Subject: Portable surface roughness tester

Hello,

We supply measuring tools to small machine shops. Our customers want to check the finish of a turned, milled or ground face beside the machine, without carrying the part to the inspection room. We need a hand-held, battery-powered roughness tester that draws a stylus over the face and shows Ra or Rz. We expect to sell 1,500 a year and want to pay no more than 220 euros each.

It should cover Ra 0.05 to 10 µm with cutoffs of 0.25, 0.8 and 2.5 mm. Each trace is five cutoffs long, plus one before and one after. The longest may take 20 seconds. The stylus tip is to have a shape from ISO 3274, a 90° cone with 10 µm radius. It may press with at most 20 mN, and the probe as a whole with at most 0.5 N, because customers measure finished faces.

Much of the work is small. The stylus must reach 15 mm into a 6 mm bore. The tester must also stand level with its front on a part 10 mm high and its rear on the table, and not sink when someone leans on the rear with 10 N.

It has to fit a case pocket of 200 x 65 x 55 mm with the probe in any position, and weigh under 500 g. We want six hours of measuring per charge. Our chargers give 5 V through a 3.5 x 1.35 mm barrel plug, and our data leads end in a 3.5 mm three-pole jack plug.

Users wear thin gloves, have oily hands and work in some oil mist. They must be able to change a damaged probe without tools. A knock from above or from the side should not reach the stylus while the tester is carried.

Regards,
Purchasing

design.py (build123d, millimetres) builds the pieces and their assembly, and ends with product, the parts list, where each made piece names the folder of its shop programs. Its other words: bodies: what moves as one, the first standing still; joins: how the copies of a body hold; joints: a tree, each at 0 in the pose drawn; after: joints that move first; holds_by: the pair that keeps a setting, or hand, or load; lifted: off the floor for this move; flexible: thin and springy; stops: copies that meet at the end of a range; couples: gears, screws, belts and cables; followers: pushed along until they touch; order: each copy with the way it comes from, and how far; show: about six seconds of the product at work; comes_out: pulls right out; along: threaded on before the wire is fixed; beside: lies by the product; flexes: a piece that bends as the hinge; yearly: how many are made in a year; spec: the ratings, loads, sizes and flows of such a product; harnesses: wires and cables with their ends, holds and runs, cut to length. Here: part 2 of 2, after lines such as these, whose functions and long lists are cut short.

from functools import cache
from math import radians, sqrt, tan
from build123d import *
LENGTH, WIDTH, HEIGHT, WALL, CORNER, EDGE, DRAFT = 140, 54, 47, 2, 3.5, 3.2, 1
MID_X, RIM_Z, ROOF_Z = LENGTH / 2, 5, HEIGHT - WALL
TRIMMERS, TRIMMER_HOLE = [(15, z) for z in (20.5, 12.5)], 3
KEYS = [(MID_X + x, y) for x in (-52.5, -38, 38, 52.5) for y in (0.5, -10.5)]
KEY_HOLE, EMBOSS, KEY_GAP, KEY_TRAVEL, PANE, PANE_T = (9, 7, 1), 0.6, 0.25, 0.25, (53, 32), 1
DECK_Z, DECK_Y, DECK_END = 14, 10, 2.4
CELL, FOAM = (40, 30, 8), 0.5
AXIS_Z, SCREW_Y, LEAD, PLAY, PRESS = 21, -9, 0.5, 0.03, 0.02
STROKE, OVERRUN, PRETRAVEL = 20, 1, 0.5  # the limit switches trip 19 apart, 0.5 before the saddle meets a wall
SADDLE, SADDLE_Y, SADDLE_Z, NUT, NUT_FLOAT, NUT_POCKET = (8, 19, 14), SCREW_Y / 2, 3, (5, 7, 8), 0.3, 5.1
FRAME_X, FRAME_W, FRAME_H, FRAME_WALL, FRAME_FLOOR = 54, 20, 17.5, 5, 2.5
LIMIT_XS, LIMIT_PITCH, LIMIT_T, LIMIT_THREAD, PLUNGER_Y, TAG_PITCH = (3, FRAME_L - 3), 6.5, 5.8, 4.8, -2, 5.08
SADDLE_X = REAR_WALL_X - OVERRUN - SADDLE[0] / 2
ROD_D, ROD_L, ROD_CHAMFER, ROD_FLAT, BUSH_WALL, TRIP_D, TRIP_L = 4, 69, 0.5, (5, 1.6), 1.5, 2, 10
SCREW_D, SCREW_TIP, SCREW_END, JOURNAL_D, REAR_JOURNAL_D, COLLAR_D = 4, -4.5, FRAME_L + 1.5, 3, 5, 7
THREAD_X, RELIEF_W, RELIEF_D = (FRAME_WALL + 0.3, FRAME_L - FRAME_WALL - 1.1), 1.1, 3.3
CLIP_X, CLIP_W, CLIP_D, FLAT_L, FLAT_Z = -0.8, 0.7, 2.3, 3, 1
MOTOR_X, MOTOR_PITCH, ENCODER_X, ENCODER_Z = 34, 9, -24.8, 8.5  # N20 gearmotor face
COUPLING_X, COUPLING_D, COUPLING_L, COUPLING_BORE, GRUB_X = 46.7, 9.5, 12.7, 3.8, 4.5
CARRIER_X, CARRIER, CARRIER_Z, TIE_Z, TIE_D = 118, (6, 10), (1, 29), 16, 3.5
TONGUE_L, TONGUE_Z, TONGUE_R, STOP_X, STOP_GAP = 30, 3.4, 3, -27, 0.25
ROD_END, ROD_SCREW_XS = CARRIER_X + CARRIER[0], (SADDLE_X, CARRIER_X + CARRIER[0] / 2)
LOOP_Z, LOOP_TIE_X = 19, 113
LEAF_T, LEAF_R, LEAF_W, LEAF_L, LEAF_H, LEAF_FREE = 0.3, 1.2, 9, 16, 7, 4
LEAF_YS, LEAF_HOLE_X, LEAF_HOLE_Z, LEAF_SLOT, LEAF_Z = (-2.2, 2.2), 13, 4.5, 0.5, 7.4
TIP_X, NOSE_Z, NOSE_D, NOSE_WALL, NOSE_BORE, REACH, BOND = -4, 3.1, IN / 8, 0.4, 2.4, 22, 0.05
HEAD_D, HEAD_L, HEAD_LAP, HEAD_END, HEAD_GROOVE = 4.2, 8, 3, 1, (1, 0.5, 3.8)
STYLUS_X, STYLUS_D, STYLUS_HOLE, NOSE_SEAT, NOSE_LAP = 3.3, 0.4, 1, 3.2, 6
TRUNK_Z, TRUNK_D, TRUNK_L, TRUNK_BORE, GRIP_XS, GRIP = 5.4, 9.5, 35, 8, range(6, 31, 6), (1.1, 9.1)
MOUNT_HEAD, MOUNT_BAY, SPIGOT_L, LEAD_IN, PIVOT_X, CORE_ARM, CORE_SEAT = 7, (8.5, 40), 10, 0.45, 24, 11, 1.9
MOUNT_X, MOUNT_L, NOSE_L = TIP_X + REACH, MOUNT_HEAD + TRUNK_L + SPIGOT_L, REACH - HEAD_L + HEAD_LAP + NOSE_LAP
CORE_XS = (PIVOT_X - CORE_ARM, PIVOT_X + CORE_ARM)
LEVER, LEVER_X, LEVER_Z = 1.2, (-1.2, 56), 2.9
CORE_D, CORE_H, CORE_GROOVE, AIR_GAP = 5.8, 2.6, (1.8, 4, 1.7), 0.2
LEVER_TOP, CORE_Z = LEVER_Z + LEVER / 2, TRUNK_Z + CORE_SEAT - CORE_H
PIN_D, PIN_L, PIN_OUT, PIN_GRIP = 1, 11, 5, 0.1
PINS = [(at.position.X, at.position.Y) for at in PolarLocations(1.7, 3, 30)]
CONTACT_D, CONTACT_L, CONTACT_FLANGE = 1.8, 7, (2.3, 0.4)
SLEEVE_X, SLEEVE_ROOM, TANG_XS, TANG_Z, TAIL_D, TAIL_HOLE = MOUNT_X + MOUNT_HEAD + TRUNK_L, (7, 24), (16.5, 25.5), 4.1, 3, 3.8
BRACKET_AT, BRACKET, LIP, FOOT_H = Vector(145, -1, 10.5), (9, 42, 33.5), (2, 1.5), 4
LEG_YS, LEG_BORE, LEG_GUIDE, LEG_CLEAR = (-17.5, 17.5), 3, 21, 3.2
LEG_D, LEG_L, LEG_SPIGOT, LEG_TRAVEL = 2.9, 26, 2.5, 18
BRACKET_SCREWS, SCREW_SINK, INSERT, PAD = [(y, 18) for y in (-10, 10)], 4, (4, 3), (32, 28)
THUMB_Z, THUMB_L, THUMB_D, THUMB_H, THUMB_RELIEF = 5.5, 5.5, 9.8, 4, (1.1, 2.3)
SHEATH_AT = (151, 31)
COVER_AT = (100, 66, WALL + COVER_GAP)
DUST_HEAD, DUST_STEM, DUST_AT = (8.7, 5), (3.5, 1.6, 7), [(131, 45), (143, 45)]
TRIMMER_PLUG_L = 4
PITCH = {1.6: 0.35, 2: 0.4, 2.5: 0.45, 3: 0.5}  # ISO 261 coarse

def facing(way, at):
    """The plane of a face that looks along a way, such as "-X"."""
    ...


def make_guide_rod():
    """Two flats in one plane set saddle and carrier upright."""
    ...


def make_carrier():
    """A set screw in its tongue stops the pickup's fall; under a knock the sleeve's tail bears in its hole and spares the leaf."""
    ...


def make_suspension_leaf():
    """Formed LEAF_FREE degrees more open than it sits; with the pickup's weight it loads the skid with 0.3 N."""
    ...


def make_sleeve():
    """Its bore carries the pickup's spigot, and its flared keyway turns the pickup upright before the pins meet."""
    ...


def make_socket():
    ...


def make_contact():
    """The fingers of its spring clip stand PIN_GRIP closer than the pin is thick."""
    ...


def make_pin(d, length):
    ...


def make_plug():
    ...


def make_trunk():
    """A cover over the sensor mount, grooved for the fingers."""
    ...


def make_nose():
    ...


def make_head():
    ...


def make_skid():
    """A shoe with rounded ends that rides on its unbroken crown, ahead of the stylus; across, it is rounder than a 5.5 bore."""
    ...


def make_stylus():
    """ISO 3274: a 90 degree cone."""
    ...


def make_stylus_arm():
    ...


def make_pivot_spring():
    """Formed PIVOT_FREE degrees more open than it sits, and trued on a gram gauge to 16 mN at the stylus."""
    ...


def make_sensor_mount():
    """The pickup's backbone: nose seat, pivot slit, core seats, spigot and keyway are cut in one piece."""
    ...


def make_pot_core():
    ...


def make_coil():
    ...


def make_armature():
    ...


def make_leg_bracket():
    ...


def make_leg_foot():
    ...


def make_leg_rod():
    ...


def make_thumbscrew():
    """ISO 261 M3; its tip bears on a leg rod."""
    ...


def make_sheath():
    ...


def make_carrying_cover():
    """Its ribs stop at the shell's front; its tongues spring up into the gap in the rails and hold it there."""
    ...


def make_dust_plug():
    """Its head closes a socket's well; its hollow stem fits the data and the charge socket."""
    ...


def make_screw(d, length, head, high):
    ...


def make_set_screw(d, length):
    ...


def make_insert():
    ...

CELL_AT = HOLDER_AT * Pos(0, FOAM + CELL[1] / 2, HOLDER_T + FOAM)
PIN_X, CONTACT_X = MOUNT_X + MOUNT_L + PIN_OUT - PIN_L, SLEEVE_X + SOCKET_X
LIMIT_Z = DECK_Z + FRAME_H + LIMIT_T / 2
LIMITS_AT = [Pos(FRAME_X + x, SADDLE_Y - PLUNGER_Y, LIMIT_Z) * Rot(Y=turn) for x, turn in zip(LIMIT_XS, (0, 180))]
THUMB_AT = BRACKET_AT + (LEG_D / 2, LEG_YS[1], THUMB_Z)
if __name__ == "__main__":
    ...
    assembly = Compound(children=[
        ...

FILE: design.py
        Pos(SADDLE_X, SADDLE_Y, LIMIT_Z + 1.6 - TRIP_L) * make_pin(TRIP_D, TRIP_L),  # Trip pin-1
        Pos(ROD_END, 0, AXIS_Z) * make_guide_rod(),  # Guide rod-1
        Pos(X=CARRIER_X) * make_carrier(),  # Carrier-1
        *[Pos(x, 0, AXIS_Z + ROD_FLAT[1] + 4) * make_set_screw(3, 4) for x in ROD_SCREW_XS],  # Rod screw
        Pos(CARRIER_X + STOP_X, 0, TANG_Z - STOP_GAP - 3) * Rot(X=180) * make_set_screw(2, 3),  # Stop screw-1
        Pos(CARRIER_X, 0, LEAF_Z) * make_suspension_leaf(),  # Suspension leaf-1
        *[Pos(CARRIER_X - LEAF_T, y, LEAF_Z + LEAF_HOLE_Z) * Rot(Y=-90) * make_screw(2, 4, 4, 1.6) for y in LEAF_YS],  # Leaf screw
        Pos(SLEEVE_X, 0, TRUNK_Z) * make_sleeve(),  # Sleeve-1
        *[Pos(CARRIER_X - LEAF_HOLE_X, y, LEAF_Z + LEAF_T) * make_screw(2, 3, 4, 1.6) for y in LEAF_YS],  # Socket screw
        Pos(CONTACT_X, 0, TRUNK_Z) * make_socket(),  # Socket-1
        *[Pos(CONTACT_X, y, TRUNK_Z + z) * make_contact() for y, z in PINS],  # Contact
        Pos(MOUNT_X, 0, TRUNK_Z) * make_sensor_mount(),  # Sensor mount-1
        Pos(MOUNT_X + MOUNT_HEAD, 0, TRUNK_Z) * make_trunk(),  # Pickup trunk-1
        Pos(TIP_X + HEAD_L - HEAD_LAP, 0, NOSE_Z) * make_nose(),  # Pickup nose-1
        Pos(TIP_X, 0, NOSE_Z) * make_head(),  # Pickup head-1
        Pos(X=TIP_X + STYLUS_X) * make_skid(),  # Skid-1
        Pos(MOUNT_X + MOUNT_L, 0, TRUNK_Z) * Rot(Z=180) * make_plug(),  # Pickup plug-1
        *[Pos(PIN_X, y, TRUNK_Z + z) * Rot(Y=90) * make_pin(PIN_D, PIN_L) for y, z in PINS],  # Plug pin
        *[Pos(MOUNT_X + x, 0, CORE_Z) * make_pot_core() for x in CORE_XS],  # Pot core
        *[Pos(MOUNT_X + x, 0, CORE_Z + CORE_GROOVE[2]) * make_coil() for x in CORE_XS],  # Coil
        Pos(MOUNT_X + PIVOT_X, 0, LEVER_TOP) * make_pivot_spring(),  # Pivot spring-1
        Pos(TIP_X + STYLUS_X, 0, LEVER_Z) * make_stylus_arm(),  # Stylus arm-1
        *[Pos(MOUNT_X + x, 0, LEVER_TOP) * make_armature() for x in CORE_XS],  # Armature
        Pos(X=TIP_X + STYLUS_X) * make_stylus(),  # Stylus-1
        Pos(BRACKET_AT) * make_leg_bracket(),  # Leg bracket-1
        *[Pos(BRACKET_AT + (-BRACKET[0] / 2, y, z)) * Rot(Y=90) * make_insert() for y, z in BRACKET_SCREWS],  # Insert
        *[Pos(BRACKET_AT + (BRACKET[0] / 2 - SCREW_SINK, y, z)) * Rot(Y=90) * make_screw(3, 8, 5.5, 3) for y, z in BRACKET_SCREWS],  # Leg screw
        Pos(BRACKET_AT) * make_leg_foot(),  # Leg foot-1
        *[Pos(BRACKET_AT + (0, y, 0)) * Rot(Y=90) * make_leg_rod() for y in LEG_YS],  # Leg rod
        Pos(THUMB_AT) * make_thumbscrew(),  # Thumbscrew-1
        Pos(SHEATH_AT) * Rot(Z=180) * make_sheath(),  # Sheath-1
        Pos(COVER_AT) * make_carrying_cover(),  # Carrying cover-1
        *[Pos(x, y, 0) * make_dust_plug() for x, y in DUST_AT],  # Dust plug
        *[Pos(x, WIDTH / 2 + 0.5, z) * Rot(X=90) * make_pin(TRIMMER_HOLE, TRIMMER_PLUG_L) for x, z in TRIMMERS],  # Trimmer plug
    ])


def made(name, material, finish, **more):
    return {name: {"folder": name.lower().replace(" ", "_"), "material": material, "finish": finish, **more}}


def thread(male, d, pitch, start, end):
    return {"male": male, "d": d, "pitch": pitch, "from": start, "to": end}


def copies(name, count):
    return [f"{name}-{k + 1}" for k in range(count)]


def put(names, way, travel):
    return {"put": [names] if isinstance(names, str) else names, "from": facing(way, 0).z_dir, "travel": travel}


def terminals(on, by, at, out, pitch):
    return {"on": on, "by": by, "at": at, "out": out, "row": [0, 1, 0], "pitch": pitch}


def plug(ref, board="Main board-1"):
    return {"board": board, "ref": ref}


LINK = {"+3V3": "red", "GND": "black", "SDA": "blue", "SCL": "yellow", "KEY": "green", "LIGHT": "white"}
MOTOR_LEAD = {"M1": "red", "+3V3A": "orange", "STEP_A": "green", "STEP_B": "blue", "GND": "black", "M2": "white"}
BRIDGE = {"TOP": "red", "TAP": "white", "MID": "blue"}
BLACK, LIMIT_UNIT, KEY_UNIT = "#1d221f anodised", "subminiature micro switch 12.8 x 5.8 x 6.5, 30 V 0.1 A", "tactile switch 6 x 6 x 6, 12 V 50 mA, 1.6 N"
MOTOR_UNIT = "N20 gearmotor 3 V 0.3 W 150 rpm, 100:1, with Hall encoder of 7 pulses a rotor turn"
TRAVERSE, RATIO = [OVERRUN - STROKE, OVERRUN], -LEAD / 360
LIFT, ROCK = [-0.6, 0.8], [-0.31, 0.83]  # off the work the skid hangs 1.2 below the rails, and the stylus 0.23 below the skid

product = {
    "name": "Portable surface roughness tester",
    "yearly": 1500,
    "pieces": {
        **made("Base", "aluminium 6063-T6", BLACK),
        **made("Shell", "ABS", "#26332b plastic"),
        **made("Overlay", "PVC", "#526174 plastic", flexible=True),  # a soft grade of about 500 MPa, so that a key takes 3.3 N
        **made("Pane", "acrylic", "clear"),
        **made("Sticker", "polyester film", "#d4d6da plastic"),
        **made("Display board", "FR4", "green"),
        **made("Main board", "FR4", "green"),
        **made("Cell holder", "aluminium 5052-H32", "aluminium"),
        **made("Cell tape", "foam", "white foam"),
        **made("Cell pad", "foam", "white foam"),
        **made("Frame", "aluminium 6063-T6", "aluminium"),
        **made("Feed screw", "stainless steel 303", "stainless steel", threads=[thread(True, SCREW_D, LEAD, [THREAD_X[0], 0, 0], [THREAD_X[1], 0, 0])]),
        **made("Motor bracket", "stainless steel 304", "stainless steel"),
        **made("Feed nut", "brass C360", "brass", threads=[thread(False, SCREW_D, LEAD, [-NUT[0] / 2, 0, 0], [NUT[0] / 2, 0, 0])]),
        **made("Saddle", "brass C360", "brass"),
        **made("Guide rod", "stainless steel 420", "stainless steel"),
        **made("Carrier", "aluminium 6061-T6", "aluminium"),
        **made("Suspension leaf", "stainless spring steel 301", "stainless steel", flexible=True),
        **made("Socket", "PBT-GF30", "black plastic"),
        **made("Sleeve", "brass C360", "nickel"),
        **made("Pickup trunk", "stainless steel 303", "stainless steel"),
        **made("Pickup nose", "stainless steel 304", "stainless steel"),
        **made("Pickup head", "stainless steel 303", "stainless steel"),
        **made("Skid", "crystal sapphire", "clear"),
        **made("Pickup plug", "PBT-GF30", "black plastic"),
        **made("Plug pin", "brass C260", "gold"),
        **made("Sensor mount", "brass C360", "nickel"),
        **made("Pot core", "ceramic ferrite MnZn", "dark grey"),
        **made("Coil", "copper winding", "copper"),
        **made("Pivot spring", "phosphor bronze", "bronze", flexible=True),
        **made("Stylus arm", "aluminium 6061-T6", "tin"),
        **made("Armature", "ceramic ferrite MnZn", "dark grey"),
        **made("Leg bracket", "aluminium 6063-T6", BLACK, threads=[thread(False, 3, PITCH[3], [BRACKET[0] / 2, LEG_YS[1], THUMB_Z], [0, LEG_YS[1], THUMB_Z])]),
        **made("Leg foot", "aluminium 6063-T6", BLACK),
        **made("Leg rod", "stainless steel 303", "stainless steel"),
        **made("Thumbscrew", "stainless steel 303", "stainless steel", threads=[thread(True, 3, PITCH[3], [0, 0, 0], [THUMB_L - THUMB_RELIEF[0], 0, 0])]),
        **made("Sheath", "ABS", "black plastic"),
        **made("Carrying cover", "ABS", "black plastic"),
        **made("Dust plug", "PVC", "black plastic"),  # a soft grade
        "LCD": {"bought": "LCD module 54 x 32, I2C, with frame and blue LED backlight, 3.3 V 0.05 W", "finish": "#6f7d66 plastic", "material": "glass", "grams": 13},
        "Key switch": {"bought": KEY_UNIT, "finish": "black plastic", "grams": 0.3},
        "Key stem": {"bought": KEY_UNIT, "finish": "black plastic", "grams": 0.05},
        "Data jack": {"bought": "3.5 mm three-pole jack socket IEC 60603-11, upright, for boards", "finish": "black plastic", "grams": 1.5},
        "Charge jack": {"bought": "DC barrel socket 3.5 x 1.35, upright, for boards, 5 V 1 A", "finish": "black plastic", "grams": 1.5},
        "Cell": {"bought": "lithium-ion pouch cell 803040, 3.7 V 1000 mAh, with protection circuit and thermistor", "finish": "aluminium", "grams": 19},
        "Contact": {"bought": "gilt pin receptacle for 1 mm pins, with beryllium copper spring clip, 1.2 N to withdraw", "finish": "gold", "grams": 0.1, "flexible": True},
        "Coupling": {"bought": "Oldham coupling 9.5 x 12.7, bores 3, for 0.7 offset and 3 degrees", "finish": "aluminium", "grams": 2,
                     "threads": [thread(False, 2, PITCH[2], [x, 0, COUPLING_D / 2], [x, 0, FLAT_Z]) for x in (-GRUB_X, GRUB_X)]},
        "Bush": {"bought": "sintered bronze bush 4 x 7 x 5", "finish": "bronze", "material": "sintered bronze", "grams": 0.9},
        "Small bush": {"bought": "sintered bronze bush 3 x 6 x 5", "finish": "bronze", "material": "sintered bronze", "grams": 0.7},
        "Large bush": {"bought": "sintered bronze bush 5 x 8 x 5", "finish": "bronze", "material": "sintered bronze", "grams": 1},
        "Motor": {"bought": MOTOR_UNIT, "finish": "steel", "grams": 9,
                  "threads": [thread(False, 1.6, PITCH[1.6], [0, side * MOTOR_PITCH / 2, 0], [-3, side * MOTOR_PITCH / 2, 0]) for side in (-1, 1)]},
        "Motor shaft": {"bought": MOTOR_UNIT, "finish": "steel", "grams": 1},
        "Limit switch": {"bought": LIMIT_UNIT, "finish": "black plastic", "grams": 0.5},
        "Limit plunger": {"bought": LIMIT_UNIT, "finish": "red plastic", "grams": 0.02},
        "Trip pin": {"bought": "ISO2338 2x10"},
        "Guide dowel": {"bought": "ISO2338 3x40"},
        "Stylus": {"bought": "diamond stylus ISO 3274, 90 degrees, 10 um, on a 0.4 shank", "finish": "steel", "grams": 0.004},
        "Clip": {"bought": "DIN6799 2.3"},
        "Housing screw": {"bought": "TAPPING 2.9x9.5"},
        "Display screw": {"bought": "TAPPING 2.2x6.5"},
        "Socket screw": {"bought": "ISO7045 M2x3"},
        "Stop screw": {"bought": "ISO4026 M2x3"},
        "Holder screw": {"bought": "ISO7045 M2.5x5"},
        "Board screw": {"bought": "ISO7045 M2.5x6"},
        "Frame screw": {"bought": "ISO10642 M3x8"},
        "Coupling screw": {"bought": "ISO4026 M2x3"},
        "Rod screw": {"bought": "ISO4026 M3x4"},
        "Motor screw": {"bought": "ISO7045 M1.6x3"},
        "Bracket screw": {"bought": "ISO7045 M2x4"},
        "Leaf screw": {"bought": "ISO7045 M2x4"},
        "Switch screw": {"bought": "ISO7045 M2x10"},
        "Leg screw": {"bought": "ISO4762 M3x8"},
        "Insert": {"bought": "INSERT M3x3"},
        "Trimmer plug": {"bought": "soft PVC cord 3.2, cut 4 long", "finish": "black plastic", "grams": 0.04},  # drawn as pressed in
    },
    "bodies": {
        "housing": ["Base-1"],
        "spindle": ["Feed screw-1", "Clip-1", "Coupling-1", "Motor shaft-1", *copies("Coupling screw", 2)],
        "carriage": ["Guide rod-1", "Saddle-1", "Feed nut-1", "Trip pin-1", "Carrier-1", "Stop screw-1", *copies("Rod screw", 2), *copies("Leaf screw", 2)],
        "socket": ["Sleeve-1", "Socket-1", "Suspension leaf-1", *copies("Contact", 3), *copies("Socket screw", 2)],
        "pickup": ["Sensor mount-1", "Pickup trunk-1", "Pickup nose-1", "Pickup head-1", "Skid-1", "Pickup plug-1", *copies("Plug pin", 3),
                   *copies("Pot core", 2), *copies("Coil", 2), "Pivot spring-1"],
        "stylus": ["Stylus arm-1", *copies("Armature", 2), "Stylus-1"],
        "leg": ["Leg foot-1", *copies("Leg rod", 2)],
        "thumbscrew": ["Thumbscrew-1"],
        **{f"limit {k}": [f"Limit plunger-{k}"] for k in (1, 2)},
        **{f"key {k}": [f"Key stem-{k}"] for k in range(1, 9)},
    },
    "joins": [
        *[[name, "Shell-1", "glue"] for name in ("Overlay-1", "Pane-1", "Sticker-1")],
        *[[name, "Display board-1", "solder"] for name in ("LCD-1", *copies("Key switch", 8))],
        *[[name, "Main board-1", "solder"] for name in ("Data jack-1", "Charge jack-1")],
        *[[name, "Cell tape-1", "glue"] for name in ("Cell holder-1", "Cell-1")],
        *[[name, "Cell-1", "glue"] for name in copies("Cell pad", 4)],
        *[[name, "Frame-1", "press"] for name in ("Small bush-1", "Large bush-1", *copies("Bush", 2), "Guide dowel-1")],
        *[[name, "Socket-1", "glue"] for name in ("Sleeve-1", *copies("Contact", 3))],
        *[[name, "Pickup plug-1", "glue"] for name in copies("Plug pin", 3)],
        *[[name, "Leg foot-1", "glue"] for name in copies("Leg rod", 2)],  # retaining compound; their shoulders carry the load
        *[[name, "Pickup head-1", "glue"] for name in ("Pickup nose-1", "Skid-1")],
        *[[name, "Sensor mount-1", "glue"] for name in ("Pickup nose-1", "Pickup trunk-1", "Pickup plug-1", *copies("Pot core", 2))],
        *[[name, "Pivot spring-1", "solder"] for name in ("Sensor mount-1", "Stylus arm-1")],  # the arm is tinned for it
        *[[name, "Stylus arm-1", "glue"] for name in (*copies("Armature", 2), "Stylus-1")],
        *[[name, "Shell-1", "press"] for name in copies("Insert", 2)],  # knurled and melted in
        *[[f"Coil-{k}", f"Pot core-{k}", "glue"] for k in (1, 2)],
        ["Trip pin-1", "Saddle-1", "glue"],  # retaining compound
        *[[name, "Shell-1", "press"] for name in copies("Trimmer plug", 2)],
    ],
    "joints": [
        {"name": "feed", "type": "hinge", "on": "housing", "moves": "spindle", "at": [FRAME_X, SCREW_Y, AXIS_Z], "axis": [1, 0, 0],
         "range": [round(x / RATIO) for x in TRAVERSE[::-1]]},
        {"name": "traverse", "type": "slide", "on": "housing", "moves": "carriage", "at": [SADDLE_X, 0, AXIS_Z], "axis": [1, 0, 0], "range": TRAVERSE},
        {"name": "lift", "type": "hinge", "on": "carriage", "moves": "socket", "at": [CARRIER_X - 4, 0, LEAF_Z], "axis": [0, 1, 0],
         "range": LIFT, "flexes": "Suspension leaf-1", "lifted": True},
        {"name": "unplug", "type": "slide", "on": "socket", "moves": "pickup", "at": [SLEEVE_X, 0, TRUNK_Z], "axis": [-1, 0, 0], "range": [0, SPIGOT_L],
         "comes_out": True, "holds_by": ["Contact-1", "Plug pin-1"]},
        {"name": "stylus", "type": "hinge", "on": "pickup", "moves": "stylus", "at": [MOUNT_X + PIVOT_X, 0, (LEVER_TOP + TRUNK_Z) / 2], "axis": [0, 1, 0],
         "range": ROCK, "flexes": "Pivot spring-1", "lifted": True},
        {"name": "clamp", "type": "screw", "on": "housing", "moves": "thumbscrew", "at": THUMB_AT, "axis": [1, 0, 0], "pitch": PITCH[3],
         "range": [0, 2520], "comes_out": True},
        {"name": "leg", "type": "slide", "on": "housing", "moves": "leg", "at": BRACKET_AT, "axis": [0, 0, -1], "range": [0, LEG_TRAVEL],
         "after": {"clamp": 180}, "comes_out": True, "lifted": True, "holds_by": ["Thumbscrew-1", "Leg rod-2"]},
        *[{"name": f"limit {k}", "type": "slide", "on": "housing", "moves": f"limit {k}", "at": place.position, "axis": [way, 0, 0], "range": [0, OVERRUN]}
          for k, place, way in zip((1, 2), LIMITS_AT, (-1, 1))],
        *[{"name": f"key {k}", "type": "slide", "on": "housing", "moves": f"key {k}", "at": [x, y, ROOF_Z], "axis": [0, 0, -1], "range": [0, KEY_TRAVEL]}
          for k, (x, y) in enumerate(KEYS, 1)],
    ],
    "stops": [
        *[{"joint": "traverse", "at": at, "between": ["Saddle-1", "Frame-1"]} for at in TRAVERSE],
        {"joint": "lift", "at": LIFT[0], "between": ["Sleeve-1", "Stop screw-1"]},
        {"joint": "lift", "at": LIFT[1], "between": ["Sensor mount-1", "Base-1"]},
        {"joint": "stylus", "at": ROCK[0], "between": ["Stylus arm-1", "Pickup head-1"]},
        {"joint": "stylus", "at": ROCK[1], "between": ["Armature-1", "Pot core-1"]},
        {"joint": "unplug", "at": 0, "between": ["Pickup trunk-1", "Sleeve-1"]},
        {"joint": "leg", "at": 0, "between": ["Leg foot-1", "Leg bracket-1"]},
        {"joint": "clamp", "at": 0, "between": ["Thumbscrew-1", "Leg rod-2"]},
    ],
    "couples": [{"follows": "traverse", "drive": "feed", "ratio": RATIO, "between": ["Feed nut-1", "Feed screw-1"]}],
    "followers": [{"joint": f"limit {k}", "between": [f"Limit plunger-{k}", "Trip pin-1"], "toward": -1} for k in (1, 2)],
    # In use two loose screws M3 x 12 with small heads (5 across, to clear the work) hold the sheath on the base; they are left out
    "beside": ["Sheath-1", "Carrying cover-1", *copies("Dust plug", 2)],
    # The set screws and the motor's screws go in with thread lock
    "order": [
        {"put": ["Base-1"]},
        {"group": "saddle", "steps": [{"put": ["Saddle-1"]}, put("Trip pin-1", "+Z", 15)]},
        {"group": "frame", "steps": [{"put": ["Frame-1"]}, put(["Bush-1", "Small bush-1"], "-X", 10), put(["Bush-2", "Large bush-1"], "+X", 10)]},
        put("@frame", "+Z", 20), put(copies("Frame screw", 2), "+Z", 30),
        put("@saddle", "+Z", 25), put("Guide dowel-1", "+X", 50), put("Feed nut-1", "-Y", 15), put("Feed screw-1", "+X", 50), put("Clip-1", "-Y", 20),
        put("Coupling-1", "-X", 15), put("Coupling screw-2", "+Z", 15),
        {"group": "motor", "steps": [{"put": ["Motor bracket-1"]}, put(["Motor-1", "Motor shaft-1"], "-X", 30), put(copies("Motor screw", 2), "+X", 15)]},
        put("@motor", "-X", 50), put(copies("Bracket screw", 2), "+Z", 20), put("Coupling screw-1", "+Z", 15),
        # The leaf's screws are tightened while a shim on the tongue holds the sleeve level and a gauge tube centres its tail in the carrier
        {"group": "suspension", "steps": [
            {"group": "socket", "steps": [{"put": ["Socket-1"]}, put(copies("Contact", 3), "-X", 10)]},
            {"put": ["Sleeve-1"]}, put("@socket", "-X", 25), put("Suspension leaf-1", "+Z", 10), put(copies("Socket screw", 2), "+Z", 15),
            put("Carrier-1", "+X", 40), put(copies("Leaf screw", 2), "-X", 65), put("Stop screw-1", "-Z", 10)]},
        put("@suspension", "-Z", 30), put("Guide rod-1", "+X", 90), put(copies("Rod screw", 2), "+Z", 15),
        put(["Limit switch-1", "Limit plunger-1"], "+Z", 15), put(["Limit switch-2", "Limit plunger-2"], "+Z", 15),
        put(copies("Switch screw", 4), "+Z", 15),
        {"group": "main board", "steps": [{"put": ["Main board-1"]}, put(["Data jack-1", "Charge jack-1"], "+Y", 10)]},
        put("@main board", "+Y", 30), put(copies("Board screw", 4), "+Y", 30),
        put("Cell holder-1", "-Y", 20), put(copies("Holder screw", 2), "-Y", 20), put("Cell tape-1", "-Y", 20),
        {"group": "cell", "steps": [{"put": ["Cell-1"]}, *[put(name, way, 10) for name, way in zip(copies("Cell pad", 4), ("+X", "+Z", "-X", "-Z"))]]},
        put("@cell", "-Y", 20),
        {"group": "display", "steps": [
            {"put": ["Display board-1"]}, *[put([f"Key switch-{k}", f"Key stem-{k}"], "+Z", 10) for k in range(1, 9)], put("LCD-1", "+Z", 10)]},
        {"group": "cover", "steps": [
            {"put": ["Shell-1"]}, put(copies("Insert", 2), "+X", 10),
            put("@display", "-Z", 50), put(copies("Display screw", 4), "-Z", 50),
            put("Pane-1", "+Z", 10), put("Overlay-1", "+Z", 10), put("Sticker-1", "-X", 10)]},
        put("@cover", "+Z", 45), put(copies("Housing screw", 4), "-Z", 20), put("Leg bracket-1", "+X", 10), put(copies("Leg screw", 2), "+X", 15),
        {"group": "leg", "steps": [{"put": ["Leg foot-1"]}, put(copies("Leg rod", 2), "+Z", 10)]},
        put("@leg", "-Z", 40), put("Thumbscrew-1", "+X", 10),
        # While the spring is soldered to the arm, a gauge pin through the skid centres it; the armatures are bonded over shims of AIR_GAP.
        # The stylus is set flush with the skid, and the force is trued, before the trunk closes the pickup
        {"group": "pickup", "steps": [
            {"put": ["Sensor mount-1"]}, put("Pivot spring-1", "-Z", 10), put(copies("Pot core", 2), "-Z", 10), put(copies("Coil", 2), "-Z", 10),
            put("Pickup nose-1", "-X", 10), put("Pickup head-1", "-X", 15), put("Skid-1", "-Z", 10),
            put("Stylus arm-1", "+X", 80), put(copies("Armature", 2), "-Y", 10), put("Stylus-1", "-Z", 10), put("Pickup trunk-1", "+X", 60),
            {"group": "plug", "steps": [{"put": ["Pickup plug-1"]}, put(copies("Plug pin", 3), "+X", 15)]}, put("@plug", "+X", 10)]},
        put("@pickup", "-X", 90), put(copies("Trimmer plug", 2), "+Y", 10), put("Sheath-1", "+X", 20),
        put("Carrying cover-1", "+Y", 20), put(copies("Dust plug", 2), "+Z", 20),
    ],
    "harnesses": [
        {"name": "Cell", "after": "@cell",
         "ends": {"board": plug("BT1"), "cell": terminals("Cell-1", "lead", (CELL_AT * Pos(2 - CELL[0] / 2, CELL[1] / 2, CELL[2] / 2)).position, [-1, 0, 1], 1.5)},
         "holds": {"frame": {"by": "tape", "on": "Frame-1", "at": [FRAME_X - 1.5, -6, 30], "along": [0, 1, 0]}},
         "runs": [{"via": ["cell", 20, [49, -15, 35], "frame", 12, "board"], "cover": "sleeve"}],
         "wires": [["PACK", "cell.1", "board.1", "AWG28 red", 0.3], ["GND", "cell.2", "board.2", "AWG28 black", 0.3], ["NTC", "cell.3", "board.3", "AWG28 white"]]},
        # The limit switches are wired at their outer tags, and open when they trip
        {"name": "Drive", "after": "@cell",
         "ends": {"board": plug("J4"), "motor": terminals("Motor-1", "lead", [MOTOR_X + ENCODER_X, SCREW_Y, AXIS_Z + ENCODER_Z], [1, 0, 1], 1.5),
                  "limit": terminals("Limit switch-1", "solder", (LIMITS_AT[0] * Pos(X=-4.5)).position, [-1, 0, 0], 2 * TAG_PITCH)},
         "runs": [["board", 45, [28, -8, 33], "motor"], ["board", 20, [44, -3, 36], "limit"]],
         "wires": [*[[net, f"board.{k}", f"motor.{k}", f"AWG30 {colour}", 0.2] for k, (net, colour) in enumerate(MOTOR_LEAD.items(), 1)],
                   ["FRONT", "board.7", "limit.1", "AWG30 yellow"], ["GND", "board.8", "limit.2", "AWG30 black"]]},
        {"name": "Rear limit", "after": "@cell",
         "ends": {"board": plug("J5"), "limit": terminals("Limit switch-2", "solder", (LIMITS_AT[1] * Pos(X=-4.5)).position, [1, 0, 0], 2 * TAG_PITCH)},
         "runs": [["board", 20, [103, -4, 33], "limit"]],
         "wires": [["REAR", "board.1", "limit.2", "AWG30 yellow"], ["GND", "board.2", "limit.1", "AWG30 black"]]},
        # The sleeve earths the pickup's body, which screens the coils; its wire is soldered on before the socket is bonded in
        {"name": "Pickup", "after": "Sleeve-1",
         "ends": {"board": {**plug("J6"), "after": "@cell"},
                  "sleeve": terminals("Sleeve-1", "solder", [SLEEVE_X + TANG_XS[1] + 1, -2.5, LEAF_Z], [3, 0, 1], 0),
                  **{f"contact {k}": {**terminals(f"Contact-{k}", "solder", [CONTACT_X + CONTACT_L, y, TRUNK_Z + z], [1, 0, 1], 0), "after": "@socket"}
                     for k, (y, z) in enumerate(PINS, 1)}},
         "holds": {"socket": {"by": "glue", "on": "Sleeve-1", "at": [CARRIER_X - LEAF_L - 6, 0, LEAF_Z + 1], "along": [1, 0, 0], "after": "Leaf screw-2"},
                   "carrier": {"tie": "Carrier-1", "at": [ROD_SCREW_XS[1], -CARRIER[1] / 2 - 1, AXIS_Z], "along": [1, 0, 0], "after": "Rod screw-2"},
                   "fixed": {"tie": "Main board-1", "at": [LOOP_TIE_X, DECK_Y - 1, LOOP_Z], "along": [1, 0, 0], "after": "@cell"}},  # its head lies on the outer side
         # The lead stays low under the deck, and rises close before the carrier
         "runs": [*[[f"contact {k}", free, "socket"] for k, free in enumerate((19, 19, 20), 1)], ["sleeve", 10, "socket"],
                  {"via": ["socket", 33, [105, 0, 9.5], [113, 0, 9.5], [115.5, -3.5, 14], "carrier", 38, [132, 1, LOOP_Z], "fixed"], "cover": "twisted"}, ["fixed", 8, "board"]],
         "wires": [*[[net, f"board.{k}", f"contact {k}.1", f"AWG32 silicone {colour}"] for k, (net, colour) in enumerate(BRIDGE.items(), 1)],
                   ["GND", "board.4", "sleeve.1", "AWG32 silicone black"]]},
        {"name": "Display link", "after": "@cell",
         "ends": {"main": plug("J7"), "display": plug("J1", "Display board-1")},
         "runs": [["main", 60, [118, -14, 34], "display"]],
         "wires": [[net, f"main.{k}", f"display.{k}", f"AWG30 {colour}", 0.02] for k, (net, colour) in enumerate(LINK.items(), 1)]},
        {"name": "Coil", "after": "Coil-2",  # the ends of the windings' own 0.06 enamelled wire
         "ends": {**{f"coil {k}": terminals(f"Coil-{k}", "lead", [MOUNT_X + x + 1.9, 0, CORE_Z + 0.35], [1, 0, 0], 0.7) for k, x in enumerate(CORE_XS, 1)},
                  **{f"pin {k}": {**terminals(f"Plug pin-{k}", "solder", [PIN_X, y, TRUNK_Z + z], [-1, 0, 0], 0), "after": "@plug"}
                     for k, (y, z) in enumerate(PINS, 1)}},
         "holds": {"side": {"by": "glue", "on": "Sensor mount-1", "at": [MOUNT_X + PIVOT_X + CORE_ARM / 2, 3.4, TRUNK_Z - 0.3], "along": [1, 0, 0]},
                   "rear": {"by": "glue", "on": "Sensor mount-1", "at": [MOUNT_X + MOUNT_BAY[1] + 2, 0, TRUNK_Z + 2.6], "along": [1, 0, 0]}},
         "runs": [["coil 1", 16, "side", 15, "rear"], ["coil 2", 12, "rear"], *[["rear", 11, f"pin {k}"] for k in (1, 2, 3)]],
         "wires": [["TOP", "coil 1.1", "pin 1.1", "AWG40 orange"], ["TAP", "coil 1.2", "pin 2.1", "AWG40 orange"],
                   ["TAP", "coil 2.1", "pin 2.1", "AWG40 orange"], ["MID", "coil 2.2", "pin 3.1", "AWG40 orange"]]},
    ],
    "show": [
        {"move": {"feed": round((TRAVERSE[0] + OVERRUN - PRETRAVEL) / RATIO)}, "seconds": 2, "steady": True},
        {"move": {"key 7": KEY_TRAVEL}, "seconds": 0.2}, {"move": {"key 7": 0}, "seconds": 0.2},
        {"light": True, "seconds": 0.6},
        {"move": {"feed": 0}, "seconds": 3, "steady": True},
    ],
    "spec": {
        "size": [160, 58, 47.6], "volts": 3.7, "watts": 0.4, "run_hours": 8,  # size without the pieces beside it
        "grams": 420,
        "mates": [["Base-1", "M3"], ["Charge jack-1", "barrel socket 3.5"], ["Data jack-1", "jack socket 3.5"]],
        "work": [{"drive": "feed", "by": "motor", "out": "traverse", "travel": 17.5, "newtons": 2, "rated": 8}],
        "loads": [{"joint": "leg", "newtons": 10}, {"joint": "stylus", "newtons": 0.016}],
    },
}
